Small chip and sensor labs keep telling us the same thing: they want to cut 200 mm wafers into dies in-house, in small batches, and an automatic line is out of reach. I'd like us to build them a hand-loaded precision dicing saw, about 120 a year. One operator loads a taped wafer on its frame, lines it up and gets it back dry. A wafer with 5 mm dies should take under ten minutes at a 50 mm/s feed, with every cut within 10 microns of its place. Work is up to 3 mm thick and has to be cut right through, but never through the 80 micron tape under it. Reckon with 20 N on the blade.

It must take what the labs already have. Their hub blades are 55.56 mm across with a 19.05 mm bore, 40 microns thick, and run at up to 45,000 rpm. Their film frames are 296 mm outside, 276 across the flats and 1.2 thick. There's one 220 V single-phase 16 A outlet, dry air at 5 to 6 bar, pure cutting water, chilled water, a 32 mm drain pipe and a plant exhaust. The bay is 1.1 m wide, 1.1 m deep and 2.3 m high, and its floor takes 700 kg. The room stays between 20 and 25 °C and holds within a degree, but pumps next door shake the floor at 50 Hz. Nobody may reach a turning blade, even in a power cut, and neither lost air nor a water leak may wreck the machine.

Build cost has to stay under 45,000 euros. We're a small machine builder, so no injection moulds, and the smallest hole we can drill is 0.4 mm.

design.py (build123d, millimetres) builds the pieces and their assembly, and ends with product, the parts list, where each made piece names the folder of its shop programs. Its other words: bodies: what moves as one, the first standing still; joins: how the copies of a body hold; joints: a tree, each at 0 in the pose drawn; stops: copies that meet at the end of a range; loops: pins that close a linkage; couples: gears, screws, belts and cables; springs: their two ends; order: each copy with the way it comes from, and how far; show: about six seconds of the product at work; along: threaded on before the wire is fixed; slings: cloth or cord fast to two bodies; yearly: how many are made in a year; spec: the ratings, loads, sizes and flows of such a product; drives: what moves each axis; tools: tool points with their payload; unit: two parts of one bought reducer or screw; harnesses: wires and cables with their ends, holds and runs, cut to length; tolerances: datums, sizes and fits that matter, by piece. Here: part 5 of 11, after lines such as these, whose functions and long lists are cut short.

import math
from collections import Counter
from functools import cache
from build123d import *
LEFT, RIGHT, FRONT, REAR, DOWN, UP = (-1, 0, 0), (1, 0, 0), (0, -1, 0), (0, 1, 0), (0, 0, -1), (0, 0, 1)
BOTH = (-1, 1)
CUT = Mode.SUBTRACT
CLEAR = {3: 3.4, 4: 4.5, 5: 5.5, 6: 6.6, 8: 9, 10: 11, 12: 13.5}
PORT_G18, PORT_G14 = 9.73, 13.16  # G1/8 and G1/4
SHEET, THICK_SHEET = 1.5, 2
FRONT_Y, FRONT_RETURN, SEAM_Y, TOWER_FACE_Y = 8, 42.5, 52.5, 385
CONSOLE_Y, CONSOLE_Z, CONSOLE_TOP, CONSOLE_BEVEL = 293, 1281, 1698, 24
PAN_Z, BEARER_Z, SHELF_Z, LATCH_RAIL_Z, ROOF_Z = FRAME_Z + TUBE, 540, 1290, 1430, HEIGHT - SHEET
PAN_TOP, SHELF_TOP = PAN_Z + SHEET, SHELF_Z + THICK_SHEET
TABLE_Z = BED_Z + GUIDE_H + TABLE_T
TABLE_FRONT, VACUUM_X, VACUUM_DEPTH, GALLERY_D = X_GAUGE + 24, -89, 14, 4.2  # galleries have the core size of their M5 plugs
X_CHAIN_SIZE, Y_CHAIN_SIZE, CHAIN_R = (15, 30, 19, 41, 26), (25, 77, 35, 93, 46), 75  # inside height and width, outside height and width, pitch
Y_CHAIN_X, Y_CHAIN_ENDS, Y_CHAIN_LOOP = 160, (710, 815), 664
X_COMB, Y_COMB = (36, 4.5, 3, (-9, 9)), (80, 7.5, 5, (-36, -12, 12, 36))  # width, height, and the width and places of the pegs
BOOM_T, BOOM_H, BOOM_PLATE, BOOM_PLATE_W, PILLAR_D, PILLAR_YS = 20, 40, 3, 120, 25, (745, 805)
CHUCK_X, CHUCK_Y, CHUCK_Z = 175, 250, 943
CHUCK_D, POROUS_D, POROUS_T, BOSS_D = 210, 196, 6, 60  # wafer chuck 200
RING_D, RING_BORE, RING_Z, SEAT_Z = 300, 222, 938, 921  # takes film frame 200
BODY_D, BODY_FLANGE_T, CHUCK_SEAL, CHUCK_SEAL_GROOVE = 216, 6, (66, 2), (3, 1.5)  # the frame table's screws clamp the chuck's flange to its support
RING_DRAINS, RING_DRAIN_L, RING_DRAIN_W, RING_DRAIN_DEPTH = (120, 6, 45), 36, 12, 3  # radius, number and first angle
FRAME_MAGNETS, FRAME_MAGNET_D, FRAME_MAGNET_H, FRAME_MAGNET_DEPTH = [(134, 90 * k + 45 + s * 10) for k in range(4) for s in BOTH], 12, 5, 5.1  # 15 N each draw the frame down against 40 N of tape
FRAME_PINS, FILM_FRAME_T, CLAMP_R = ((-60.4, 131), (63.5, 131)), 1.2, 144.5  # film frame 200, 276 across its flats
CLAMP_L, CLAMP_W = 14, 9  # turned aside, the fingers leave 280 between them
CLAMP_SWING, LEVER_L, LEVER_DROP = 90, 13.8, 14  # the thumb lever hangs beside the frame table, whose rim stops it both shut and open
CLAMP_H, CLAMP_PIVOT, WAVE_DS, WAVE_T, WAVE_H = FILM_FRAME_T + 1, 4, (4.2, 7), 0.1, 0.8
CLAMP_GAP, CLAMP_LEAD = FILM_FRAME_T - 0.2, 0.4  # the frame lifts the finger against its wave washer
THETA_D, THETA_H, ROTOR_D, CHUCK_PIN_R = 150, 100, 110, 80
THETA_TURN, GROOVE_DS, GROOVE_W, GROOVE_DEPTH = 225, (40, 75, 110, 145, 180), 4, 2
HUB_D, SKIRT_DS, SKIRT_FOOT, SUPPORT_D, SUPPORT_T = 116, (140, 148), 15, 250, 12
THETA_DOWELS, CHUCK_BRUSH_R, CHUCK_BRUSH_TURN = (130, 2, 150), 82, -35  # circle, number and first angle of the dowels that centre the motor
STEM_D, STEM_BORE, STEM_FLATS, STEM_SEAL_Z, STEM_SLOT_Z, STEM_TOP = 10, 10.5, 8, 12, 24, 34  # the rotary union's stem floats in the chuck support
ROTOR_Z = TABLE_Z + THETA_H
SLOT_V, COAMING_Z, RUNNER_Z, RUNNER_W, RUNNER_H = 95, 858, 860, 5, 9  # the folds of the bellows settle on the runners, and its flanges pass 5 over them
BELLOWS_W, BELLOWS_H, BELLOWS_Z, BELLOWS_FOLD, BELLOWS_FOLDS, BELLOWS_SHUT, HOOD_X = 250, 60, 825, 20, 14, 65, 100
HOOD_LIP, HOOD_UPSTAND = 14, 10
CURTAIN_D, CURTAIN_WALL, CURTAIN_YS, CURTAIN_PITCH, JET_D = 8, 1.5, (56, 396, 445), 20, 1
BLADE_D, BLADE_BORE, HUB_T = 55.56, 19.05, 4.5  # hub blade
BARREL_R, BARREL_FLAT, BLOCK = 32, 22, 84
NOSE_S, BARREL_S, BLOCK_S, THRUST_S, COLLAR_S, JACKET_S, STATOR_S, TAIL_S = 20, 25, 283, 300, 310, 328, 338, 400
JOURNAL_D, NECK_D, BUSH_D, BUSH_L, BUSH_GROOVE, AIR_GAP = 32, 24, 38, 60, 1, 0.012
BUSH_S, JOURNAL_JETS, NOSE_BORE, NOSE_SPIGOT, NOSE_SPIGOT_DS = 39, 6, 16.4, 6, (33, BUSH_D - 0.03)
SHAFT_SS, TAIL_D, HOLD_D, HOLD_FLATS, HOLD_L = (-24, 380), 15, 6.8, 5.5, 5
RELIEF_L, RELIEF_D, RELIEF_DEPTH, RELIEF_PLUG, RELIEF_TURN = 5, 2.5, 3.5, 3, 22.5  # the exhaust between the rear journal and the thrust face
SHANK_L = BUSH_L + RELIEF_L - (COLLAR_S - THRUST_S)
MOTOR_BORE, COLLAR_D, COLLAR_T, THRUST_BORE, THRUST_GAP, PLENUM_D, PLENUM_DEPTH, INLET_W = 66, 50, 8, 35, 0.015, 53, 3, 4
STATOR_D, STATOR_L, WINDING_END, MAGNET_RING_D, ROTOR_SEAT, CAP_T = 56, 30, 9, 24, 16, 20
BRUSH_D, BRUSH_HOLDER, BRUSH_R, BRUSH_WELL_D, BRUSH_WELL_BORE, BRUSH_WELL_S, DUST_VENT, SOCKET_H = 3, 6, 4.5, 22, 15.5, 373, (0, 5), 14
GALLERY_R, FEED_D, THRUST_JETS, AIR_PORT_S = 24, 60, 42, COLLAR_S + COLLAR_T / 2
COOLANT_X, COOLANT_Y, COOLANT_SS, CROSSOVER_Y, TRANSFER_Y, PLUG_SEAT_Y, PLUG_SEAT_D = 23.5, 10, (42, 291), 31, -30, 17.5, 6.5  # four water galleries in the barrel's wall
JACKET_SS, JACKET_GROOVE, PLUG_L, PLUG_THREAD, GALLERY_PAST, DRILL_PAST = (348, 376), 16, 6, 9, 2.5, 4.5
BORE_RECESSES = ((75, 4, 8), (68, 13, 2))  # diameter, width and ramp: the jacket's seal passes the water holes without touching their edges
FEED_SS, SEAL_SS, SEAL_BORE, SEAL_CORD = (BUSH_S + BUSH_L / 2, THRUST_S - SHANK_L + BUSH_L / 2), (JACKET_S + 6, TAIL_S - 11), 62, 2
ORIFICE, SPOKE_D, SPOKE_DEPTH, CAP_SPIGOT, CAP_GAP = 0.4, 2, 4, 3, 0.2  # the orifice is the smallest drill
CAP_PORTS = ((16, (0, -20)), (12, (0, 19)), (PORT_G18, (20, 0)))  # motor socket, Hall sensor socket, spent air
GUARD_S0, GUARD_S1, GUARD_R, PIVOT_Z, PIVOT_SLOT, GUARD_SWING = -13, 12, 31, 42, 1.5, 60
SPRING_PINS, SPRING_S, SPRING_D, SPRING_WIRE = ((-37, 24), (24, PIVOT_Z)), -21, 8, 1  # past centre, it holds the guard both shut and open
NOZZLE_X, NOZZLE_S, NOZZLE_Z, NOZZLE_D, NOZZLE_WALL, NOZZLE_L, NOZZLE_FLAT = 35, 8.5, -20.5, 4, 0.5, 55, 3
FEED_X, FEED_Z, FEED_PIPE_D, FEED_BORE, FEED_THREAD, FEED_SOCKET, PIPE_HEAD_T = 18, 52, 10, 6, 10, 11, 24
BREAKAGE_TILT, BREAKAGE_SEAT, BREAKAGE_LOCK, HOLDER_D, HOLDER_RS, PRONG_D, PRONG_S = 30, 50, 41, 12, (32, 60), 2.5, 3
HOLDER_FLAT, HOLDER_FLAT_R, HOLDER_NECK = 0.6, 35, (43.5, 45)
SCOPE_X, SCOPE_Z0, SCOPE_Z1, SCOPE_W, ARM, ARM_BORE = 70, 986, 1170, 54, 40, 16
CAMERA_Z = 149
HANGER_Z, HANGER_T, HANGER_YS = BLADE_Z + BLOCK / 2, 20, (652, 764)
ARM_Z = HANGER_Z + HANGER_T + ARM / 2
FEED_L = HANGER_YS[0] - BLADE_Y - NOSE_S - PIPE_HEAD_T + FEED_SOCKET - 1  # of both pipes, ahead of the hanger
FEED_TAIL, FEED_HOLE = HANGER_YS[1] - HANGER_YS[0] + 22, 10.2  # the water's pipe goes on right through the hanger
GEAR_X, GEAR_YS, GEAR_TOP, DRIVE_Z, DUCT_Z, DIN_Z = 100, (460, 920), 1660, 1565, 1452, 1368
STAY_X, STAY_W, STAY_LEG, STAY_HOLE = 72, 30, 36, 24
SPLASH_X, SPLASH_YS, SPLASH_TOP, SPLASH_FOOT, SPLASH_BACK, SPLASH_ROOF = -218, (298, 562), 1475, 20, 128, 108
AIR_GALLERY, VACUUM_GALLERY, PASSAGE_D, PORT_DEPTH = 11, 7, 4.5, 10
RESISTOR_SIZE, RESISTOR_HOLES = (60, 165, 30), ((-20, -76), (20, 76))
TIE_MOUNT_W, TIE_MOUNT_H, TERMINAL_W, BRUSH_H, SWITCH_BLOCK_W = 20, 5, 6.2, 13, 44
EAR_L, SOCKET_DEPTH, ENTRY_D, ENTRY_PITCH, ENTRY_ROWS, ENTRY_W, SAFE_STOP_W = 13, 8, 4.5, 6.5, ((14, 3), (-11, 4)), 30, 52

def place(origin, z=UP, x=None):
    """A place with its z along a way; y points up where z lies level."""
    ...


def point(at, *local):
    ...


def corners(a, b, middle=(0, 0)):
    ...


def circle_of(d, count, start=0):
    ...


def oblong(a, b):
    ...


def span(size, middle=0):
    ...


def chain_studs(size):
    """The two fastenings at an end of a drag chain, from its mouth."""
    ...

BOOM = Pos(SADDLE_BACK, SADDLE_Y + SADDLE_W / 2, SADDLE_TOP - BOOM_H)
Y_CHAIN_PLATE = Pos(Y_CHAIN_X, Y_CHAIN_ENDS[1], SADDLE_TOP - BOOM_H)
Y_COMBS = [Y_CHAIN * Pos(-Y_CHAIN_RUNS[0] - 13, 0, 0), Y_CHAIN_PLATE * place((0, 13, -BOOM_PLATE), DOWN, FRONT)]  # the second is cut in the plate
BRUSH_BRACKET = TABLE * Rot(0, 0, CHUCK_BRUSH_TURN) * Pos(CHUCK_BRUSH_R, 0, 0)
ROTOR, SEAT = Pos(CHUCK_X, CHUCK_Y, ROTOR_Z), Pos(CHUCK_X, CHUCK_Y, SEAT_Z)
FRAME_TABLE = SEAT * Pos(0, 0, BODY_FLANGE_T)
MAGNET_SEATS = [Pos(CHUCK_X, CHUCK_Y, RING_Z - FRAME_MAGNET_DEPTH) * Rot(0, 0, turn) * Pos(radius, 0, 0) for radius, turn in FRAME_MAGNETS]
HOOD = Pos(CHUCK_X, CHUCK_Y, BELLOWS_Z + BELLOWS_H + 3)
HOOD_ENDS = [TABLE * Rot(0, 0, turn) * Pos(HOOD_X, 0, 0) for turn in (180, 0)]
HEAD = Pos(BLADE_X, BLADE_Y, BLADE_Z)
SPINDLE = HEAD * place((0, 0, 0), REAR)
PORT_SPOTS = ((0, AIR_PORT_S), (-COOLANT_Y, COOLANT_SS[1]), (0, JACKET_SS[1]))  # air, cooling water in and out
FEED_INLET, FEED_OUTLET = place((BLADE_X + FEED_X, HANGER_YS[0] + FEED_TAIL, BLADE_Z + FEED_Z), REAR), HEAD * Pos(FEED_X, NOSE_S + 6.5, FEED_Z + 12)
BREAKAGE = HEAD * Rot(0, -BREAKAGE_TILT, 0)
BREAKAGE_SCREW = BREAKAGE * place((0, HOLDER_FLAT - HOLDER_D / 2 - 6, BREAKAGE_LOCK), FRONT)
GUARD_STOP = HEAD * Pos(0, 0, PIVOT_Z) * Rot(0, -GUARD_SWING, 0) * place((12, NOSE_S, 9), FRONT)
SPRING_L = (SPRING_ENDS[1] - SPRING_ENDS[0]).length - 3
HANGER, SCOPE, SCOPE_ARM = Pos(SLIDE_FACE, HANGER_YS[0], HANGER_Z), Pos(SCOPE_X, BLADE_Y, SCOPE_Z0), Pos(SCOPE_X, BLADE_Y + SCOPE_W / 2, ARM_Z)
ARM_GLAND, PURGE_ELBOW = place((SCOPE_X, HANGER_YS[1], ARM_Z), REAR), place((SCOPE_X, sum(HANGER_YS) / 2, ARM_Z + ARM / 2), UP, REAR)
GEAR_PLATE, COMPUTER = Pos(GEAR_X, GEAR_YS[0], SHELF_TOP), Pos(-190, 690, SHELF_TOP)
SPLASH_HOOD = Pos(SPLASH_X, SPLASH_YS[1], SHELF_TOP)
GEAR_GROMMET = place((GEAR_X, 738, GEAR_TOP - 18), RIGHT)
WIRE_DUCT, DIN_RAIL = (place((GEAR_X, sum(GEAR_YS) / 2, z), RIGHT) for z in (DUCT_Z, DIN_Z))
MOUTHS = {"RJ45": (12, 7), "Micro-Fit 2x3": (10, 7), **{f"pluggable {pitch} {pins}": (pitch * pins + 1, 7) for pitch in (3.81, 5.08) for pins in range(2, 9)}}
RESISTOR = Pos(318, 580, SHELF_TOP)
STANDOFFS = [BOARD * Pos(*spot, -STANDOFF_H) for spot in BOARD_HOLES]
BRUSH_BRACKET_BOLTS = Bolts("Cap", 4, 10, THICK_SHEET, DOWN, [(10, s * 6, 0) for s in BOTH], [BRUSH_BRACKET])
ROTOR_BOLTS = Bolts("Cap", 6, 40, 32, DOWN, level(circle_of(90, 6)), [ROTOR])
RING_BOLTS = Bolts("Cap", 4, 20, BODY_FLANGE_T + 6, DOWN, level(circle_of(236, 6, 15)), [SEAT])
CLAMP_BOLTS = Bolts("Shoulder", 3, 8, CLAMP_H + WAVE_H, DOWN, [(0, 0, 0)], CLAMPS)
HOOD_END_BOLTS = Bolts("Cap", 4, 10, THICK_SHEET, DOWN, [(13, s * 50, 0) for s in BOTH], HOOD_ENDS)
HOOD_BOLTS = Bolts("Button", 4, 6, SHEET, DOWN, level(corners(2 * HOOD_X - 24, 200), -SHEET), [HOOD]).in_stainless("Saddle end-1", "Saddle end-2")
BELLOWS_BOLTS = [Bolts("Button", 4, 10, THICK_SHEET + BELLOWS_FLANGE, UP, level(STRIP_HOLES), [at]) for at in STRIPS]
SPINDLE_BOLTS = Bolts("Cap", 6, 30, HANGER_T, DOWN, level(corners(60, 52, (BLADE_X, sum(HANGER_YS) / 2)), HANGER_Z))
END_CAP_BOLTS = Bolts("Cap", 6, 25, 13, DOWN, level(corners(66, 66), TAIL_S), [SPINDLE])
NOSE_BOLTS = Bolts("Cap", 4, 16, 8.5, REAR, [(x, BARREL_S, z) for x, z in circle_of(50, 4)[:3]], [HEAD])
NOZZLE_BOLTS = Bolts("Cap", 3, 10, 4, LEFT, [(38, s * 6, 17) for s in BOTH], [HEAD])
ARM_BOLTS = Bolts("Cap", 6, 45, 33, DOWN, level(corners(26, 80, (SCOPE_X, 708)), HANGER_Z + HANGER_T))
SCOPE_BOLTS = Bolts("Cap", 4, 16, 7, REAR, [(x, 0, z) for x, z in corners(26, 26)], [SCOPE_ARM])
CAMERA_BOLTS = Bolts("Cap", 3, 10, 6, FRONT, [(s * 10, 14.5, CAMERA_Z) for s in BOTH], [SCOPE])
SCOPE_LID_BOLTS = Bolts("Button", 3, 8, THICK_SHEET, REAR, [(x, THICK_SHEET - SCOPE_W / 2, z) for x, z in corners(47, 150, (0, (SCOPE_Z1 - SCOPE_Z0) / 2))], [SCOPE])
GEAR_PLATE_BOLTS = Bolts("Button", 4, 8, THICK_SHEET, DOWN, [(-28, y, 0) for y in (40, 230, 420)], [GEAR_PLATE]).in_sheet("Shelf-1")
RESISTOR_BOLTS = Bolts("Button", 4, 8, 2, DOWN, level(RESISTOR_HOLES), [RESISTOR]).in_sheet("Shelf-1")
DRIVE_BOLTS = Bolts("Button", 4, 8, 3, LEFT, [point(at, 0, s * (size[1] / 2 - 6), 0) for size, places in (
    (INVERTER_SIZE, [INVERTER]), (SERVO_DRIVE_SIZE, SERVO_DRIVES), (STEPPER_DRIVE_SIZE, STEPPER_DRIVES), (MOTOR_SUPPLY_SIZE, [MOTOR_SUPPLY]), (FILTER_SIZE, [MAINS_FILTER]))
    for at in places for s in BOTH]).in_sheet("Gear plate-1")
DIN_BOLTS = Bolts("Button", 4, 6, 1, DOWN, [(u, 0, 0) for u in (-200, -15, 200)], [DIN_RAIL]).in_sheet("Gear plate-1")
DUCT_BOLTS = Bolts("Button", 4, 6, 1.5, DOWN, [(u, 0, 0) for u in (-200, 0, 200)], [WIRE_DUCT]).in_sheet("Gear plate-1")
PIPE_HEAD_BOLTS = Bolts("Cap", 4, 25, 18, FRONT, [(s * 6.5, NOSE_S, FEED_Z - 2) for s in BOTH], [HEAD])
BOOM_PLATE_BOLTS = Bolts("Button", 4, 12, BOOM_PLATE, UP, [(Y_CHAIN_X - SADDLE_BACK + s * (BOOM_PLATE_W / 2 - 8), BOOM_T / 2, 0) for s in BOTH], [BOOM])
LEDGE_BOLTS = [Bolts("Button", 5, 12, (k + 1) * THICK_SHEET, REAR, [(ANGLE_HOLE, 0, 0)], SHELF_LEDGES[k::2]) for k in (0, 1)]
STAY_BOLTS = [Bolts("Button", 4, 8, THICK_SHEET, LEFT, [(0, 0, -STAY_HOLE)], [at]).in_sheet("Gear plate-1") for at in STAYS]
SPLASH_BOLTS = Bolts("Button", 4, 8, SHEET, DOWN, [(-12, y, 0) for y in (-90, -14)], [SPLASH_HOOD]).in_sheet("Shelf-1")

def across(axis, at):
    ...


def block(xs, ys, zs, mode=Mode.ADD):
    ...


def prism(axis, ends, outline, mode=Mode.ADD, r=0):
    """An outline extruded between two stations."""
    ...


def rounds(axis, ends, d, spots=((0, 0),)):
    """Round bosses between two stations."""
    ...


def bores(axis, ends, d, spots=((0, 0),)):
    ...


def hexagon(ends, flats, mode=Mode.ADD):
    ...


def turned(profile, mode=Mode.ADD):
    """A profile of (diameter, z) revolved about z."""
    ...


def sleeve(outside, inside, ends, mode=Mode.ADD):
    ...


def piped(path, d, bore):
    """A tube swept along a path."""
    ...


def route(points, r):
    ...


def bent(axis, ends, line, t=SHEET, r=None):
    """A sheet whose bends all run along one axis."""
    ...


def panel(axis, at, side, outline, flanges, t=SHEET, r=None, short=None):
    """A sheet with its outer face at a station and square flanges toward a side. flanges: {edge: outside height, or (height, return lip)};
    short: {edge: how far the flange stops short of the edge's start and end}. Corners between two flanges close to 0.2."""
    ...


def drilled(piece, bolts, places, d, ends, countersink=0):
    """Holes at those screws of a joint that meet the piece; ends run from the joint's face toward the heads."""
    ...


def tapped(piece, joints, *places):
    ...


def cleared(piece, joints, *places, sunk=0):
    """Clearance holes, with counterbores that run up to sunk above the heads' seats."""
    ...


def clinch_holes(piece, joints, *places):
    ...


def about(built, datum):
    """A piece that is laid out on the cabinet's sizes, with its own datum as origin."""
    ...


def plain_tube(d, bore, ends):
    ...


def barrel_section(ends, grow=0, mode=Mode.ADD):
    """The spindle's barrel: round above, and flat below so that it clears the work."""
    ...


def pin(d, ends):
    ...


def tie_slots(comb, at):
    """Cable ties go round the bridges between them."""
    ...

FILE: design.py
def make_y_chain_plate():
    *_, pitch = Y_CHAIN_SIZE
    with BuildPart() as sheet:
        prism("z", (-BOOM_PLATE, 0), oblong(span(BOOM_PLATE_W), (-pitch, BOOM.position.Y + BOOM_T - Y_CHAIN_ENDS[1])), r=4)
        bores("z", (-BOOM_PLATE, 0), CLEAR[4], [(v, -u) for u, v in chain_studs(Y_CHAIN_SIZE)])
        extrude(tie_slots(Y_COMB, Y_CHAIN_PLATE.inverse() * Y_COMBS[1]), -BOOM_PLATE, mode=CUT)
        cleared(sheet, [BOOM_PLATE_BOLTS], Y_CHAIN_PLATE)
    return sheet.part


# ---- Rotary table and chuck
def make_theta_motor():
    with BuildPart() as stator:
        turned([(35, 0), (THETA_D, 0), (THETA_D, THETA_H - 4), (ROTOR_D + 0.2, THETA_H - 4), (ROTOR_D + 0.2, 15), (35, 15)])
        block((THETA_D / 2 - 8, THETA_D / 2 + 14), span(28), (4, 31))  # cable outlet
        bores("z", (0, 9), 6, circle_of(130, 6))
        hole, slot = circle_of(*THETA_DOWELS)  # one dowel places the motor, and the other only turns it
        bores("z", (0, 11), 6, [hole])
        with BuildSketch(), Locations(slot):
            SlotOverall(8, 6, rotation=THETA_DOWELS[2])
        extrude(amount=11, mode=CUT)
    return stator.part


def make_theta_rotor():
    with BuildPart() as rotor:
        sleeve(ROTOR_D, 35, (15.1, THETA_H))
        bores("z", (THETA_H - 9, THETA_H), 6, circle_of(90, 6))
    return rotor.part


def make_rotary_union():
    with BuildPart() as body:
        turned([(6, -10), (10, -10), (10, 0), (28, 0), (28, 70), (10.1, 70), (10.1, 40), (6, 40)])
    return body.part


def make_rotary_union_stem():
    with BuildPart() as stem:
        turned([(5, 40 - THETA_H), (STEM_D, 40 - THETA_H), (STEM_D, STEM_TOP - 1), (STEM_D - 2.5, STEM_TOP), (5, STEM_TOP)])
        sleeve(STEM_D, 8, span(2, STEM_SEAL_Z), CUT)
        for s in BOTH:
            block(span(STEM_D), (s * STEM_FLATS / 2, s * STEM_D), (STEM_SLOT_Z - 2, STEM_TOP), CUT)
    return stem.part


def make_brush_bracket():
    with BuildPart() as sheet:
        bent("y", span(22), [(-THICK_SHEET, THETA_H + 5.5), (-THICK_SHEET, 0), (16, 0)], THICK_SHEET)
        bores("x", (-THICK_SHEET, 0), BRUSH_HOLDER + 0.2, [(0, THETA_H)])
        cleared(sheet, [BRUSH_BRACKET_BOLTS], BRUSH_BRACKET)
    return sheet.part


def make_chuck_support():
    high = SEAT_Z - ROTOR_Z
    under, (skirt_in, skirt_out) = high - SUPPORT_T, SKIRT_DS
    with BuildPart() as support:
        turned([(STEM_BORE + 1.5, 0), (ROTOR_D + 0.04, 0), (ROTOR_D + 0.04, -2.5), (HUB_D, -2.5), (HUB_D, under), (skirt_in, under), (skirt_in, SKIRT_FOOT), (skirt_out, SKIRT_FOOT), (skirt_out, under),
                (SUPPORT_D, under), (SUPPORT_D, high), (BOSS_D + 1, high), (BOSS_D, high - 0.5), (BOSS_D, high - 5),
                (STEM_FLATS, high - 5), (STEM_FLATS, STEM_SLOT_Z), (STEM_BORE, STEM_SLOT_Z), (STEM_BORE, 0.75)])
        with BuildSketch(Plane.XY.offset(STEM_SLOT_Z)):  # turns the stem by its flats
            SlotOverall(2 * STEM_FLATS, STEM_FLATS + 0.5)
        extrude(amount=high, mode=CUT)
        sleeve(CHUCK_SEAL[0] + 2 * CHUCK_SEAL_GROOVE[0], CHUCK_SEAL[0], (high - CHUCK_SEAL_GROOVE[1], high), CUT)  # its O-ring keeps vacuum and release air out of the seat
        bores("z", (high - 9, high), 4, [(CHUCK_PIN_R, 0)])
        cleared(support, [ROTOR_BOLTS], ROTOR, sunk=10)
        tapped(support, [RING_BOLTS], ROTOR)
    return support.part


def make_frame_table():
    high = RING_Z - SEAT_Z - BODY_FLANGE_T
    with BuildPart() as ring:
        sleeve(RING_D, RING_BORE, (0, high))
        chamfer(ring.edges().filter_by(GeomType.CIRCLE), 1)
        with BuildSketch(), PolarLocations(*RING_DRAINS):  # the gap round the chuck drains over the flange's edge
            SlotOverall(RING_DRAIN_L, RING_DRAIN_W)
        extrude(amount=RING_DRAIN_DEPTH, mode=CUT)
        bores("z", (high - 5, high), 3, FRAME_PINS)
        bores("z", (high - FRAME_MAGNET_DEPTH, high), FRAME_MAGNET_D + 0.2, [point(SEAT.inverse() * at, 0, 0, 0)[:2] for at in MAGNET_SEATS])
        cleared(ring, [RING_BOLTS], FRAME_TABLE, sunk=high)
        tapped(ring, [CLAMP_BOLTS], FRAME_TABLE)
    return ring.part


def make_chuck_body():
    high, floor, boss = CHUCK_Z - SEAT_Z, CHUCK_Z - SEAT_Z - POROUS_T, BOSS_D - 0.04
    with BuildPart() as body:
        turned([(8, -4), (boss - 1, -4), (boss, -3.5), (boss, 0), (SUPPORT_D, 0), (SUPPORT_D, BODY_FLANGE_T), (BODY_D, BODY_FLANGE_T), (BODY_D, high - 3), (CHUCK_D, high),
                (POROUS_D + 0.2, high), (POROUS_D + 0.2, floor), (8, floor)])
        for d in GROOVE_DS:  # vacuum grooves
            sleeve(d + GROOVE_W, d - GROOVE_W, (floor - GROOVE_DEPTH, floor), CUT)
        with BuildSketch(Plane.XY.offset(floor)):
            for turn in (0, 90):
                SlotCenterToCenter(GROOVE_DS[-1] - 2, GROOVE_W, rotation=turn)
        extrude(amount=-GROOVE_DEPTH, mode=CUT)
        cleared(body, [RING_BOLTS], SEAT)
        bores("z", (0, 6), 4.1, [(CHUCK_PIN_R, 0)])
    return body.part


def make_suction_plate():
    with BuildPart() as plate:
        rounds("z", (0, POROUS_T), POROUS_D)
    return plate.part


def make_frame_clamp():
    half, lever = CLAMP_W / 2, Rot(0, 0, -CLAMP_SWING / 2)
    knee = half * math.tan(math.radians(CLAMP_SWING / 4))
    with BuildPart() as clamp:
        prism("z", (CLAMP_GAP, CLAMP_H), oblong((-CLAMP_L, 0), span(CLAMP_W)), r=4)
        chamfer(clamp.edges().group_by(Axis.Z)[0], CLAMP_LEAD)
        prism("z", (CLAMP_GAP, CLAMP_H), [(-6, half), (knee, half, half), *[point(lever, LEVER_L, v, 0)[:2] for v in (half, -half)], (-knee, -half, half), (-6, -half)])
        rounds("z", (-LEVER_DROP, CLAMP_H), CLAMP_W, [point(lever, LEVER_L, 0, 0)[:2]])
        rounds("z", (0, CLAMP_GAP), CLAMP_W - 2)
        bores("z", (0, CLAMP_H), CLAMP_PIVOT)
    return clamp.part


def make_shoulder_screw():  # seats on the frame table, so that the clamp turns on the shoulder and not on the thread
    grip, tip, d = CLAMP_BOLTS.grip, CLAMP_BOLTS.grip - CLAMP_BOLTS.length, CLAMP_BOLTS.d
    with BuildPart() as screw:
        turned([(0, tip), (d - 0.8, tip), (d, tip + 0.4), (d, 0), (CLAMP_PIVOT - 0.05, 0), (CLAMP_PIVOT - 0.05, grip), (8, grip), (8, grip + 1.2), (7.4, grip + 1.5), (0, grip + 1.5)])
        hexagon((grip, grip + 1.5), 2, CUT)
    return screw.part


def make_wave_washer():
    swell = (WAVE_H - WAVE_T) / 2
    rims = [Edge.make_spline([(x, y, swell + swell * math.cos(3 * math.atan2(y, x))) for x, y in circle_of(d, 36)], periodic=True) for d in WAVE_DS]
    with BuildPart() as washer:
        extrude(Face.make_surface_from_curves(*rims), WAVE_T, dir=UP)
    return washer.part


def make_saddle_cover():
    half, drop, lip = BELLOWS_W / 2 + 3, BELLOWS_H + 3, HOOD_X + HOOD_LIP
    with BuildPart() as sheet:
        bent("x", span(2 * HOOD_X), [(half, -drop), (half, 0), (-half, 0), (-half, -drop)])
        bent("y", span(BELLOWS_W - 2), [(-lip, HOOD_UPSTAND), (-lip, -SHEET), (lip, -SHEET), (lip, HOOD_UPSTAND)])  # the lips roof the bellows' joints and lead the water off sideways
        bores("z", (-SHEET, 0), 122)
        cleared(sheet, [HOOD_BOLTS], HOOD)
    return sheet.part


def make_labyrinth_ring():  # reaches up inside the chuck support's skirt
    return plain_tube(128, 122, (0, 16))


def make_saddle_end():
    top = HOOD.position.Z - SHEET - THICK_SHEET - TABLE_Z
    with BuildPart() as sheet:
        bent("y", span(BELLOWS_W), [(-22, top), (-THICK_SHEET, top), (-THICK_SHEET, 0), (22, 0)], THICK_SHEET)
        for s in BOTH:  # it straddles the coaming
            block(span(60), (s * (SLOT_V - 5), s * (SLOT_V + 7)), (0, RUNNER_Z + 8 - TABLE_Z), CUT)
            block(span(60), (s * SLOT_V, s * BELLOWS_W), (0, BELLOWS_Z - TABLE_Z), CUT)
        cleared(sheet, [HOOD_END_BOLTS, BELLOWS_BOLTS[2]], HOOD_ENDS[1])
        clinch_holes(sheet, [HOOD_BOLTS], HOOD_ENDS[1])
    return sheet.part


# ---- Spindle
TAPER, TAPER_END = ((10.2, -10), (14, 9)), (14.5, 11.5)  # 1 : 5; the shaft's cone runs on past the flange's mouth, so that the nut can draw it up
FLANGE_MOUTH = ((TAPER[1][0] + 0.9, TAPER[1][1]), (TAPER[1][0] - 0.1, TAPER[1][1] - 0.5))
BLADE_SEAT, FLANGE_D = BLADE_BORE - 0.01, 49  # blade spindle
JOURNAL, COLLAR_FACES = JOURNAL_D - 2 * AIR_GAP, span(COLLAR_T - 2 * THRUST_GAP, AIR_PORT_S)
COLLAR_FILLET, ROTOR_PRESS, STATOR_PRESS, RUN_OUT, CENTRE_D = 1.2, 0.02, 0.05, 2.5, 3
THRUST_VENTS = circle_of(COLLAR_D + 1, 4, 22.5)
RELIEF_VENTS = circle_of(COLLAR_D + 1, 2, RELIEF_TURN)
BLOCK_BEVEL = 2
RECESS_PROFILES = [[(MOTOR_BORE, s + wide / 2 + ramp), (d, s + wide / 2), (d, s - wide / 2), (MOTOR_BORE, s - wide / 2 - ramp)] for s, (d, wide, ramp) in zip(JACKET_SS, BORE_RECESSES)]
BLOCK_OUTLINE = [tuple(Vector(BLOCK / 2, s * (BLOCK / 2 - BLOCK_BEVEL)).rotate(Axis.Z, turn))[:2] for turn in range(0, 360, 90) for s in BOTH]


def make_spindle_casing():
    """The cooling water runs to the nose and back on one side, crosses over, does the same on the other side, and then goes round the motor."""
    (nose, root), half, past = COOLANT_SS, BLOCK / 2, DRILL_PAST
    galleries, sides = corners(2 * COOLANT_X, 2 * COOLANT_Y), [s * COOLANT_X for s in BOTH]
    with BuildPart() as casing:
        barrel_section((BARREL_S, BLOCK_S))
        prism("z", (BLOCK_S, TAIL_S), BLOCK_OUTLINE)
        bores("z", (BARREL_S, THRUST_S), BUSH_D)
        bores("z", (THRUST_S - PLENUM_DEPTH, THRUST_S), PLENUM_D)  # feeds the gallery; the rear bearing seats outside it, in line with the spacer
        bores("z", (THRUST_S, TAIL_S), MOTOR_BORE)
        chamfer(casing.edges().filter_by(GeomType.CIRCLE).filter_by(lambda e: e.is_closed and (e.radius < BARREL_FLAT or e.center().Z > JACKET_S)), 1)
        for recess in RECESS_PROFILES:
            turned(recess, CUT)
        bores("z", (FEED_SS[0] - past, THRUST_S), 4, [(0, GALLERY_R)])  # air gallery to both journals
        bores("y", (-BARREL_FLAT, 0), 4, [(0, THRUST_S - SHANK_L - 6)])  # lets spent air out
        bores("y", (PLUG_SEAT_Y, BARREL_R), PLUG_SEAT_D, [(x, nose) for x in sides])
        bores("y", (COOLANT_Y - past, PLUG_SEAT_Y), 5, [(x, nose) for x in sides])  # these are tapped right across their galleries
        bores("y", (0, BARREL_R), 5, [(0, s) for s in FEED_SS])
        for axis, mouth, to, spots in (  # plugged drillings: the air's, then the water's
                ("y", BARREL_R, 0, [(0, s) for s in FEED_SS]), ("z", BARREL_S, root + GALLERY_PAST, galleries), ("y", PLUG_SEAT_Y, -COOLANT_Y - past, [(x, nose) for x in sides]),
                ("y", half, COOLANT_Y - past, [(x, root) for x in sides]), ("x", half, -COOLANT_X - past, [(CROSSOVER_Y, root)]),
                ("y", -half, past - COOLANT_Y, [(COOLANT_X, root)]), ("z", TAIL_S, root - GALLERY_PAST, [(COOLANT_X, TRANSFER_Y)])):
            bores(axis, (mouth, to), GALLERY_D, spots)
            bores(axis, (mouth, mouth + math.copysign(PLUG_THREAD, to - mouth)), 5, spots)
        bores("x", (-half, 0), PORT_G18, PORT_SPOTS[::2])
        bores("x", (-half, PORT_DEPTH - half), PORT_G18, PORT_SPOTS[1:2])
        bores("x", (-half, past - COOLANT_X), GALLERY_D, PORT_SPOTS[1:2])
        tapped(casing, [SPINDLE_BOLTS, END_CAP_BOLTS, NOSE_BOLTS], SPINDLE)
    return casing.part


def make_nose_cap():
    thick, (inside, outside) = BARREL_S - NOSE_S, NOSE_SPIGOT_DS
    tip = thick + NOSE_SPIGOT
    with BuildPart() as cap:
        barrel_section((0, thick))
        turned([(inside, thick), (outside, thick), (outside, tip - 0.5), (outside - 1, tip), (inside, tip)])  # centres the cap in the bearings' own bore
        bores("z", (0, thick), NOSE_BORE)  # spent air leaves through this gap and keeps slurry out
        cleared(cap, [NOSE_BOLTS], SPINDLE * Pos(0, 0, NOSE_S))
    return cap.part


def make_spindle_shaft():
    (front, rear), seat, (nose, tail) = COLLAR_FACES, ROTOR_SEAT + ROTOR_PRESS, SHAFT_SS
    with BuildPart() as shaft:
        turned([(0, nose + 2.6), (CENTRE_D, nose), (HOLD_D, nose), (HOLD_D, nose + HOLD_L), (8, nose + HOLD_L + 0.6), (8, -12), (6.8, -12), (6.8, -10), TAPER[0], TAPER_END, (16, TAPER_END[1] + 0.75),
                (16, BARREL_S + 1), (JOURNAL - 1, BARREL_S + 1), (JOURNAL, BARREL_S + 1.5), (JOURNAL, front), (COLLAR_D, front), (COLLAR_D, rear), (NECK_D, rear),
                (NECK_D, STATOR_S), (seat, STATOR_S), (seat, STATOR_S + STATOR_L), (TAIL_D, STATOR_S + STATOR_L + 2), (TAIL_D, tail), (CENTRE_D, tail), (0, tail - 2.6)])
        fillet(shaft.edges().filter_by(GeomType.CIRCLE).filter_by_position(Axis.Z, front - 1, rear + 1).sort_by(SortBy.RADIUS)[:2], COLLAR_FILLET)
        sleeve(seat, ROTOR_SEAT - 1, (STATOR_S, STATOR_S + RUN_OUT), CUT)  # the grinding wheel runs out here, behind the hardened length
        for s in BOTH:  # a spanner holds the spindle here, in front of the guard, while the nuts are turned
            block((s * HOLD_FLATS / 2, s * HOLD_D), span(HOLD_D), (nose, nose + HOLD_L), CUT)
    return shaft.part


def journal_bush(start, lead):
    """A bronze sleeve with a lead-in at one end, whose groove feeds two rows of orifices."""
    middle, seat = lead + math.copysign(BUSH_L / 2, start - lead), BUSH_D + 0.03
    turned([(JOURNAL_D, start), (seat, start), (seat, lead + math.copysign(1.5, start - lead)), (seat - 0.8, lead), (JOURNAL_D, lead)])
    sleeve(BUSH_D + 1, BUSH_D - 2 * BUSH_GROOVE, span(BUSH_L / 2 + 6, middle), CUT)
    for z in span(BUSH_L / 2, middle):
        with Locations((0, 0, z)):
            with PolarLocations(JOURNAL_D / 2 + 2, JOURNAL_JETS):
                Cylinder(ORIFICE / 2, 6, rotation=(0, 90, 0), mode=CUT)


def thrust_ring(face, back, bore):
    """A bronze ring: air passes from its rim through eight spokes to orifices in its face."""
    spokes = face + math.copysign(SPOKE_DEPTH, back - face)
    sleeve(FEED_D, bore, sorted((face, back)))
    with Locations((0, 0, spokes)):
        with PolarLocations(THRUST_JETS / 2 + 5, 8):
            Cylinder(SPOKE_D / 2, 14, rotation=(0, 90, 0), mode=CUT)
    bores("z", (face, spokes), ORIFICE, circle_of(THRUST_JETS, 8))


def make_front_air_bearing():
    with BuildPart() as bush:
        journal_bush(0, BUSH_L)
    return bush.part


def make_rear_air_bearing():
    face = COLLAR_S - THRUST_S
    with BuildPart() as bush:
        journal_bush(0, -SHANK_L)
        thrust_ring(face, 0, JOURNAL_D)
        bores("z", (face - RELIEF_L, face), THRUST_BORE)  # spent air gathers here and passes under the face to the collar's vented rim, so that both thrust faces push alike
        with Locations((0, 0, face - RELIEF_DEPTH)):
            with PolarLocations(FEED_D / 2, 2, RELIEF_TURN):
                Cylinder(RELIEF_D / 2, FEED_D - JOURNAL_D, rotation=(0, 90, 0), mode=CUT)
                Cylinder(RELIEF_PLUG / 2, 2 * RELIEF_PLUG + 2, rotation=(0, 90, 0), mode=CUT)
        bores("z", (face - RELIEF_DEPTH, face), SPOKE_D, RELIEF_VENTS)
        with BuildSketch(across("x", GALLERY_R - 2)):  # air passes this notch to the gallery
            SlotOverall(2 * PLENUM_DEPTH, INLET_W, rotation=90)
        extrude(amount=FEED_D / 2, mode=CUT)
    return bush.part


def make_thrust_spacer():
    with BuildPart() as spacer:
        sleeve(MOTOR_BORE - 0.1, PLENUM_D, (0, COLLAR_T))
        hexagon((0, COLLAR_T), FEED_D - 2, Mode.INTERSECT)  # air passes the flats; the corners are too narrow to cover the port
    return spacer.part


def make_thrust_plate():
    thick = JACKET_S - COLLAR_S - COLLAR_T
    with BuildPart() as plate:
        thrust_ring(0, thick, THRUST_BORE)
        sleeve(MOTOR_BORE - 0.1, THRUST_BORE, (thick - 3, thick))
        bores("z", (0, thick), 2, THRUST_VENTS)  # vent the collar's rim
    return plate.part


def make_cooling_jacket():
    long, outside, shoulder, seat = TAIL_S - CAP_SPIGOT - JACKET_S, MOTOR_BORE - 0.1, STATOR_S - JACKET_S, STATOR_D - STATOR_PRESS
    with BuildPart() as jacket:
        turned([(STATOR_D - 2, 0), (outside - 1, 0), (outside, 1), (outside, long), (STATOR_D + 0.8, long), (seat, long - 1.5), (seat, shoulder), (STATOR_D - 2, shoulder)])
        for s in JACKET_SS:
            sleeve(MOTOR_BORE, MOTOR_BORE - 5, span(JACKET_GROOVE, s - JACKET_S), CUT)
        block(span(MOTOR_BORE), (MOTOR_BORE / 2 - 3, MOTOR_BORE), span(20, sum(JACKET_SS) / 2 - JACKET_S), CUT)  # water crosses here, on top, and takes the air with it
        for s in SEAL_SS:
            sleeve(MOTOR_BORE, MOTOR_BORE - 1.6 * SEAL_CORD, span(1.4 * SEAL_CORD, s - JACKET_S), CUT)
    return jacket.part


def o_ring(bore, cord):
    with BuildPart() as ring:
        Torus((bore + cord) / 2, cord / 2)
    return ring.part


def make_spindle_stator():
    with BuildPart() as stator:
        sleeve(STATOR_D, MAGNET_RING_D + 1, (0, STATOR_L))
        sleeve(STATOR_D - 4, MAGNET_RING_D + 4, (-WINDING_END, STATOR_L + WINDING_END))
    return stator.part


def make_spindle_end_cap():
    with BuildPart() as cap:
        prism("z", (CAP_GAP, CAP_T), BLOCK_OUTLINE)
        sleeve(MOTOR_BORE - 0.1, STATOR_D + 2, (-CAP_SPIGOT, CAP_GAP))  # clamps jacket, thrust plate and spacer against the rear bearing
        sleeve(BRUSH_WELL_D, BRUSH_WELL_BORE, (BRUSH_WELL_S - TAIL_S, CAP_GAP))  # parts the brushes from the motor: spent air enters round the shaft and takes their dust out by the vent
        bores("z", (0, CAP_T), BRUSH_HOLDER, [(s * BRUSH_R, 0) for s in BOTH])
        for d, spot in (*CAP_PORTS, (2.5, DUST_VENT)):
            bores("z", (0, CAP_T), d, [spot])
        cleared(cap, [END_CAP_BOLTS], SPINDLE * Pos(0, 0, TAIL_S), sunk=CAP_T)
    return cap.part


def panel_socket(d, flats):
    with BuildPart() as body:
        turned([(0, -2), (d - 3, -2), (d - 3, -8), (d, -8), (d, 0), (12, 0), (12, SOCKET_H), (10, SOCKET_H), (10, SOCKET_H - 1), (0, SOCKET_H - 1)])  # M12 connector
        hexagon((0, 4), flats)
    return body.part


def carbon_brush(reach, terminal=True):
    """The air film insulates the shaft. One brush feeds it and the other reads it back; when the blade touches the chuck's rim, the chuck's brush takes the current to ground."""
    with BuildPart() as brush:
        turned([(0, -reach), (BRUSH_D, -reach), (BRUSH_D, 3 - reach), (BRUSH_D + 1.5, 3 - reach), (BRUSH_D + 1.5, -12), (BRUSH_HOLDER, -12), (BRUSH_HOLDER, 0), (8, 0), (8, 6), (0, 6)])
        if terminal:
            block(span(0.8), span(4.8), (6, BRUSH_H))
    return brush.part


def make_silencer():
    with BuildPart() as silencer:
        turned([(0, -6), (PORT_G18, -6), (PORT_G18, 0), (11, 0), (8, 16), (0, 16)])
        hexagon((0, 4), 13)
        bores("z", (-6, 13), 5)
    return silencer.part


def make_blade_flange():
    with BuildPart() as flange:
        turned([(9, -12), (17, -12), (18, -11.5), (18, -6), (16.5, -6), (16.5, -4), (BLADE_SEAT, -4), (BLADE_SEAT, 0), (FLANGE_D, 0), (FLANGE_D, 1.5), (32, 5), (24, 5), (24, 9),
                *FLANGE_MOUTH, TAPER[0], (10.2, -10.5), (9, -10.5)])
        fillet(flange.edges().filter_by(GeomType.CIRCLE).filter_by_position(Axis.Z, 4, 6).sort_by(SortBy.RADIUS)[0], 1)
    return flange.part


def make_flange_nut():
    with BuildPart() as nut:
        sleeve(15, 8, (-5, 0))
        block(span(13), span(15), (-5, 0), Mode.INTERSECT)
    return nut.part


def make_hub_blade():
    with BuildPart() as blade:
        turned([(BLADE_BORE, 0), (BLADE_D, 0), (BLADE_D, -0.04), (54, -0.04), (53, -0.6), (36, -HUB_T), (BLADE_BORE, -HUB_T)])
    return blade.part


def make_hub_nut():
    with BuildPart() as nut:
        sleeve(32, 18, (-6, 0))
        chamfer(nut.edges().filter_by(GeomType.CIRCLE).group_by(SortBy.RADIUS)[-1], 0.5)
        bores("z", (-1, 0), 19.5)
        bores("z", (-6, -3), 2.5, circle_of(25, 4))  # take the pin spanner
    return nut.part


# ---- Blade guard and microscope
def make_fixed_guard():
    tilt = math.radians(BREAKAGE_TILT)
    low, high = ((x, BREAKAGE_SEAT / math.cos(tilt) + x * math.tan(tilt)) for x in (-44, -12))  # the blade sensor's seat
    with BuildPart() as guard:
        prism("y", (GUARD_S1, NOSE_S), [(-44, -21), (32, -21), (32, 34), (10, 63), (-12, 63), (*high, 4.5), low])
        prism("y", (GUARD_S0, GUARD_S1), [(-44, -14), (-5, -14), (-5, PIVOT_Z + 4), high, low])
        bores("y", (GUARD_S0, GUARD_S1), 2 * GUARD_R)
        bores("y", (GUARD_S0, GUARD_S1), 18, [(0, PIVOT_Z)])
        bores("y", (GUARD_S1, NOSE_S), 20)
        bores("y", (GUARD_S1, NOSE_S), 5, [(0, PIVOT_Z)])
        bores("y", (GUARD_S1, NOSE_S), 4, [point(HEAD.inverse() * GUARD_STOP, 0, 0, 0)[::2]])
        bores("y", (GUARD_S0, GUARD_S0 + 8), 3, SPRING_PINS[:1])
        bores("y", (GUARD_S0, 0), 4, [point(HEAD.inverse() * BREAKAGE_SCREW, 0, 0, 0)[::2]])
        with Locations(HEAD.inverse() * BREAKAGE * Pos(0, 0, BREAKAGE_LOCK)):
            Cylinder(HOLDER_D / 2, GUARD_R, mode=CUT)
        cleared(guard, [NOSE_BOLTS], HEAD, sunk=4.5)
        drilled(guard, PIPE_HEAD_BOLTS, [HEAD], PIPE_HEAD_BOLTS.d, (GUARD_S1 - NOSE_S, 0))
    return guard.part


def make_sensor_holder():  # its nut sets the beam on the blade's rim, and in four turns parks it clear for a blade change; a set screw on the flat keeps it from turning and locks it
    (tip, top), (low, neck) = HOLDER_RS, HOLDER_NECK
    with BuildPart() as holder:
        turned([(0, tip), (HOLDER_D - 1, tip), (HOLDER_D - 0.05, tip + 0.5), (HOLDER_D - 0.05, low), (HOLDER_D - 1.5, low), (HOLDER_D - 1.5, neck), (HOLDER_D, neck),
                (HOLDER_D, top - 0.7), (HOLDER_D - 1.4, top), (0, top)])
        block(span(HOLDER_D), (-HOLDER_D, HOLDER_FLAT - HOLDER_D / 2), (HOLDER_FLAT_R, low), CUT)
        bores("z", HOLDER_RS, PRONG_D + 0.1, [(0, s * PRONG_S) for s in BOTH])
    return holder.part


def make_sensor_nut():
    with BuildPart() as nut:
        sleeve(20, HOLDER_D, (0, 5))
        chamfer(nut.edges().filter_by(GeomType.CIRCLE).group_by(SortBy.RADIUS)[-1], 0.5)
    return nut.part


def sensor_prong():
    """A side-view head, which looks along -y across the blade's rim."""
    tip = BLADE_D / 2 - 1.4
    with BuildPart() as prong:
        rounds("z", (tip, HOLDER_RS[1]), PRONG_D, [(0, PRONG_S)])
        prism("x", span(PRONG_D), [(PRONG_S - 0.5, tip), (PRONG_S + 2, tip), (PRONG_S + 2, tip + 2.5)], CUT)
    return prong.part


def head_pipe(tail):
    """It slides through the splash shield above the barrel, and plugs into the pipe head with an O-ring."""
    turned([(FEED_BORE, -tail), (FEED_PIPE_D - 1.4, -tail), (FEED_PIPE_D, 0.7 - tail), (FEED_PIPE_D, FEED_L - 1), (FEED_PIPE_D - 1, FEED_L), (FEED_BORE, FEED_L)])
    sleeve(FEED_PIPE_D, FEED_PIPE_D - 1.5, span(1.5, FEED_L - 4), CUT)

def make_feed_pipe():  # the pure cutting water meets only stainless steel and plastics on its way
    with BuildPart() as pipe:
        head_pipe(FEED_TAIL)
    return pipe.part


def make_lead_pipe():  # carries the blade sensor's leads
    with BuildPart() as pipe:
        head_pipe(FEED_THREAD)
        sleeve(FEED_PIPE_D, FEED_PIPE_D - 1.5, (0, 2), CUT)  # the thread's relief
    return pipe.part


def make_pipe_head():
    sockets, back, outlet = [(s * FEED_X, FEED_Z) for s in BOTH], NOSE_S + PIPE_HEAD_T, point(HEAD.inverse() * FEED_OUTLET, 0, 0, 0)
    with BuildPart() as head:
        prism("y", (NOSE_S, back), oblong(span(2 * FEED_X + 20), (FEED_Z - 9, outlet[2])), r=2)
        with Locations(*[place((x, back, z), REAR) for x, z in sockets]):
            CounterSinkHole(FEED_PIPE_D / 2 + 0.05, FEED_PIPE_D / 2 + 0.55, FEED_SOCKET, 60)
        bores("y", (NOSE_S, back), FEED_BORE, sockets[:1])
        bores("y", (outlet[1] - 3, back), FEED_BORE, sockets[1:])
        bores("z", (FEED_Z, outlet[2]), 5, [outlet[:2]])
        cleared(head, [PIPE_HEAD_BOLTS], HEAD, sunk=PIPE_HEAD_T)
    return head.part


def make_hinged_guard():
    ends = (GUARD_S0, GUARD_S1 - 0.1)
    with BuildPart() as guard:
        prism("y", ends, [(-5, 8), (38, 8), (38, 33), (24, PIVOT_Z + 7), (0, PIVOT_Z + 7), (-5, PIVOT_Z)])
        rounds("y", ends, 14, [(0, PIVOT_Z)])
        fillet(guard.edges().filter_by(Axis.Y).sort_by_distance((-5, 0, PIVOT_Z - 5))[0], 4.5)
        bores("y", ends, 2 * GUARD_R)
        bores("y", ends, 6, [(0, PIVOT_Z)])
        bores("y", (GUARD_S0, GUARD_S0 + 8), 3, SPRING_PINS[1:])
        tapped(guard, [NOZZLE_BOLTS], HEAD)
    return guard.part


def make_guard_pivot():
    long = GUARD_S1 - GUARD_S0 + 0.1
    with BuildPart() as pivot:
        turned([(0, -8), (4, -8), (5, -7.5), (5, -2), (3.9, -2), (3.9, 0), (5.95, 0), (5.95, long), (10, long), (10, long + 3), (0, long + 3)])
        block(span(PIVOT_SLOT), span(10), (long + 3 - PIVOT_SLOT, long + 3), CUT)
    return pivot.part


def make_spring_post():
    with BuildPart() as post:
        add(pin(3, (-7, 11)))
        sleeve(3, 2, span(2 * SPRING_WIRE, GUARD_S0 - SPRING_S), CUT)  # keeps the spring's loop
    return post.part


def make_guard_spring():  # an extension spring, hooked over both posts
    return plain_tube(SPRING_D, SPRING_D - 2 * SPRING_WIRE, (0, SPRING_L))


def make_nozzle_block():
    with BuildPart() as holder:
        prism("y", (GUARD_S0, GUARD_S1 - 0.1), [(30, -12), (42, -12), (42, 22), (38, 22), (38, 8), (30, 8)])
        bores("z", (-12, -5), NOZZLE_D + 0.1, [(NOZZLE_X, s * NOZZLE_S) for s in (-1, 0, 1)])
        bores("z", (-5, 1), 3, [(NOZZLE_X, s * NOZZLE_S) for s in (-1, 0, 1)])
        bores("y", (GUARD_S0, NOZZLE_S + 1.6), GALLERY_D, [(NOZZLE_X, 1)])
        bores("y", (GUARD_S0, GUARD_S0 + 5), 5, [(NOZZLE_X, 1)])  # water inlet, M5
        cleared(holder, [NOZZLE_BOLTS], HEAD)
    return holder.part


SIDE_NOZZLE_PATH, EDGE_NOZZLE_PATH = [(0, 0, -5), (0, 0, NOZZLE_Z), (-NOZZLE_L, 0, NOZZLE_Z)], [(0, 0, -5), (0, 0, -18.5), (-10, 0, -21)]
NOZZLE_JETS = [-NOZZLE_X - 8 + 7 * k for k in range(5)]


def side_nozzle(s):
    flat_x = NOZZLE_FLAT - NOZZLE_L
    round_x, bore = flat_x + 1.2 * NOZZLE_D, NOZZLE_D - 2 * NOZZLE_WALL

    def oval(x, wide, high):
        with BuildSketch(across("x", x), mode=Mode.PRIVATE) as section:
            with Locations((0, NOZZLE_Z)):
                Ellipse(wide / 2, high / 2)
        return section.sketch.face()

    with BuildPart() as nozzle:
        piped(route([*SIDE_NOZZLE_PATH[:2], (round_x, 0, NOZZLE_Z)], 2 * NOZZLE_D), NOZZLE_D, bore)
        loft([oval(round_x, NOZZLE_D - 0.1, NOZZLE_D - 0.2), oval(flat_x, 6, 2 * NOZZLE_WALL)])  # the end is pressed shut
        extrude(oval(flat_x, 6, 2 * NOZZLE_WALL), NOZZLE_FLAT, dir=LEFT)
        loft([oval(round_x, bore + 0.2, bore + 0.1), oval(flat_x + 0.2, 4.5, 0.1)], mode=CUT)
        bores("y", (0, -s * NOZZLE_D), JET_D, [(x, NOZZLE_Z) for x in NOZZLE_JETS])  # jets toward the blade
    return nozzle.part


def make_front_nozzle():
    return side_nozzle(-1)


def make_rear_nozzle():
    return side_nozzle(1)


def make_edge_nozzle():
    with BuildPart() as nozzle:
        piped(route(EDGE_NOZZLE_PATH, 2 * NOZZLE_D), NOZZLE_D, NOZZLE_D - 2 * NOZZLE_WALL)
    return nozzle.part


def make_microscope_arm():
    long = HANGER_YS[1] - SCOPE_ARM.position.Y
    with BuildPart() as arm:
        prism("y", (0, long), oblong(span(ARM), span(ARM)), r=1)
        bores("y", (0, long), ARM_BORE)  # carries the cables of camera and ring light, and the purge air
        bores("y", (long - 12, long), 20)
        bores("z", (0, ARM / 2), PORT_G18, [point(SCOPE_ARM.inverse() * PURGE_ELBOW, 0, 0, 0)[:2]])
        tapped(arm, [SCOPE_BOLTS], SCOPE_ARM)
        cleared(arm, [ARM_BOLTS], SCOPE_ARM, sunk=8)
    return arm.part


def make_microscope_housing():
    half, high = SCOPE_W / 2, SCOPE_Z1 - SCOPE_Z0
    with BuildPart() as housing:
        block(span(SCOPE_W), (THICK_SHEET - half, half), (0, high))
        prism("y", (-half, 14.5), oblong(span(40), (14, high - 8)), CUT, r=6.5)
        prism("y", (-half, half - 7), oblong(span(40), (14, CAMERA_Z - 25)), CUT, r=6.5)
        bores("y", (0, half), ARM_BORE, [(0, ARM_Z - SCOPE_Z0)])
        bores("z", (0, 16), 24)
        cleared(housing, [SCOPE_BOLTS], SCOPE)
        cleared(housing, [CAMERA_BOLTS], SCOPE, sunk=8)
        tapped(housing, [SCOPE_LID_BOLTS], SCOPE)
    return housing.part


def make_microscope_lid():
    with BuildPart() as lid:
        prism("y", (-SCOPE_W / 2, THICK_SHEET - SCOPE_W / 2), oblong(span(SCOPE_W), (0, SCOPE_Z1 - SCOPE_Z0)), r=2)
        cleared(lid, [SCOPE_LID_BOLTS], SCOPE)
    return lid.part


def make_camera():
    with BuildPart() as camera:
        block(span(29), span(29), span(42, CAMERA_Z))
        turned([(0, 18), (18, 18), (18, 40), (26, 44), (26, CAMERA_Z), (0, CAMERA_Z)])
        rounds("y", (-23, 0), 12, [(0, 56)])  # the coaxial light, which shines through the lens
        bores("y", (9.5, 14.5), 3, [(s * 10, CAMERA_Z) for s in BOTH])
    return camera.part


def make_ring_light():
    with BuildPart() as light:
        turned([(19, 8), (24, 8), (24, 0), (50, 0), (50, -6), (44, -6), (19, -1)])
    return light.part


# ---- Electrics and valves
def make_gear_plate():
    with BuildPart() as sheet:
        panel("x", 0, -1, oblong((0, GEAR_YS[1] - GEAR_YS[0]), (0, GEAR_TOP - SHELF_TOP)), dict.fromkeys((0, 1, 3), 45), THICK_SHEET)
        clinch_holes(sheet, [DRIVE_BOLTS, DIN_BOLTS, DUCT_BOLTS, *STAY_BOLTS], GEAR_PLATE)
        cleared(sheet, [GEAR_PLATE_BOLTS, LEDGE_BOLTS[1]], GEAR_PLATE)
        for d, places in ((4.2, STANDOFFS), (12, [GEAR_GROMMET])):
            bores("x", (-THICK_SHEET, 0), d, [point(GEAR_PLATE.inverse() * at, 0, 0, 0)[1:] for at in places])
    return sheet.part


def make_gear_plate_stay():  # ties the plate's head to the top frame
    with BuildPart() as sheet:
        bent("y", span(STAY_W), [(STAY_LEG, 0), (0, 0), (0, -STAY_LEG)], THICK_SHEET)
        with BuildSketch(), Locations((STAY_HOLE, 0)):
            SlotCenterToCenter(5, CLEAR[5])
        extrude(amount=-THICK_SHEET, mode=CUT)
        with BuildSketch(Plane.YZ), Locations((0, -STAY_HOLE)):
            SlotCenterToCenter(4, CLEAR[4], rotation=90)
        extrude(amount=THICK_SHEET, mode=CUT)
    return sheet.part


def make_splash_hood():
    """Parts the flowmeters and their hoses from the electrics. It is bedded in silicone, and what it catches runs down the hoses' cableway."""
    (front, back), window, lip, step, toe = SPLASH_YS, CONSOLE_Z + 45, SHELF_Z + 18, TOWER_FACE_Y + 5, GEAR_YS[0]
    outline = [(toe, SHELF_TOP), (back, SHELF_TOP), (back, SPLASH_TOP), (front, SPLASH_TOP), (front, window), (step, window), (step, lip), (toe, lip)]
    with BuildPart() as sheet:
        panel("x", SPLASH_X, -1, outline, {0: SPLASH_FOOT, 1: SPLASH_BACK, 2: SPLASH_ROOF})
        block((SPLASH_X - SPLASH_ROOF, SPLASH_X), (front, CONSOLE_Y + 48), span(12, SPLASH_TOP), CUT)  # passes the gauges on its way in
        cleared(sheet, [SPLASH_BOLTS])
    return about(sheet, SPLASH_HOOD)


def sockets(copy, at):
    """The mouths in a bought unit that the harnesses are plugged into."""
    for plug in (plug for loom in WIRING for plug in loom["ends"].values() if plug.get("on") == copy and plug["by"] in MOUTHS):
        with Locations(at.inverse() * place(plug["at"], plug["out"], plug["row"])):
            Box(*MOUTHS[plug["by"]], 2 * SOCKET_DEPTH, mode=CUT)


def wall_unit(unit, entries=()):
    """A drive or supply in book form: two ears, a finned back, vents above, and sockets below and in front. entries: the place and ways of each row of terminals."""
    copy, at, (w, h, deep) = unit
    high = h - 2 * EAR_L
    with BuildPart() as case:
        block(span(w), span(h), (0, 3))
        block(span(w), span(high), (0, deep - 10))
        for v in (-h / 5, h / 5):
            block(span(min(w - 8, 60)), span(h / 4 + 6, v), (0, deep))
        if not entries:
            with Locations(*[(w / 2, 0, z) for z in range(9, deep // 3, 7)]):
                Box(20, high, 4, mode=CUT)
        for z in range(deep // 3 + 20, deep - 16, 6):
            block(span(w - 12), span(4, high / 2), span(3, z), CUT)
        for u, ways in entries:
            bores("y", span(2 * SOCKET_DEPTH, -high / 2), ENTRY_D, [(u + (k - (ways - 1) / 2) * ENTRY_PITCH, ENTRY_W) for k in range(ways)])
        sockets(copy, at)
        bores("z", (0, 3), 5, [(0, s * (h / 2 - 6)) for s in BOTH])
    return case.part


def make_braking_resistor():  # takes the rotor's 4 kJ at each stop
    wide, long, high = RESISTOR_SIZE
    with BuildPart() as case:
        block(span(wide), span(long), (0, 2))
        prism("y", span(long - 26), oblong(span(wide), (0, high)), r=1.5)
        cleared(case, [RESISTOR_BOLTS], RESISTOR)
    return case.part


def make_din_rail():
    half = [(13.5, 0), (13.5, 6.5), (17.5, 6.5), (17.5, 7.5), (12.5, 7.5), (12.5, 1)]  # EN 60715, 35 x 7.5
    with BuildPart() as rail:
        prism("x", span(430), half + [(-v, z) for v, z in half[::-1]])
        cleared(rail, [DIN_BOLTS], DIN_RAIL)
    return rail.part
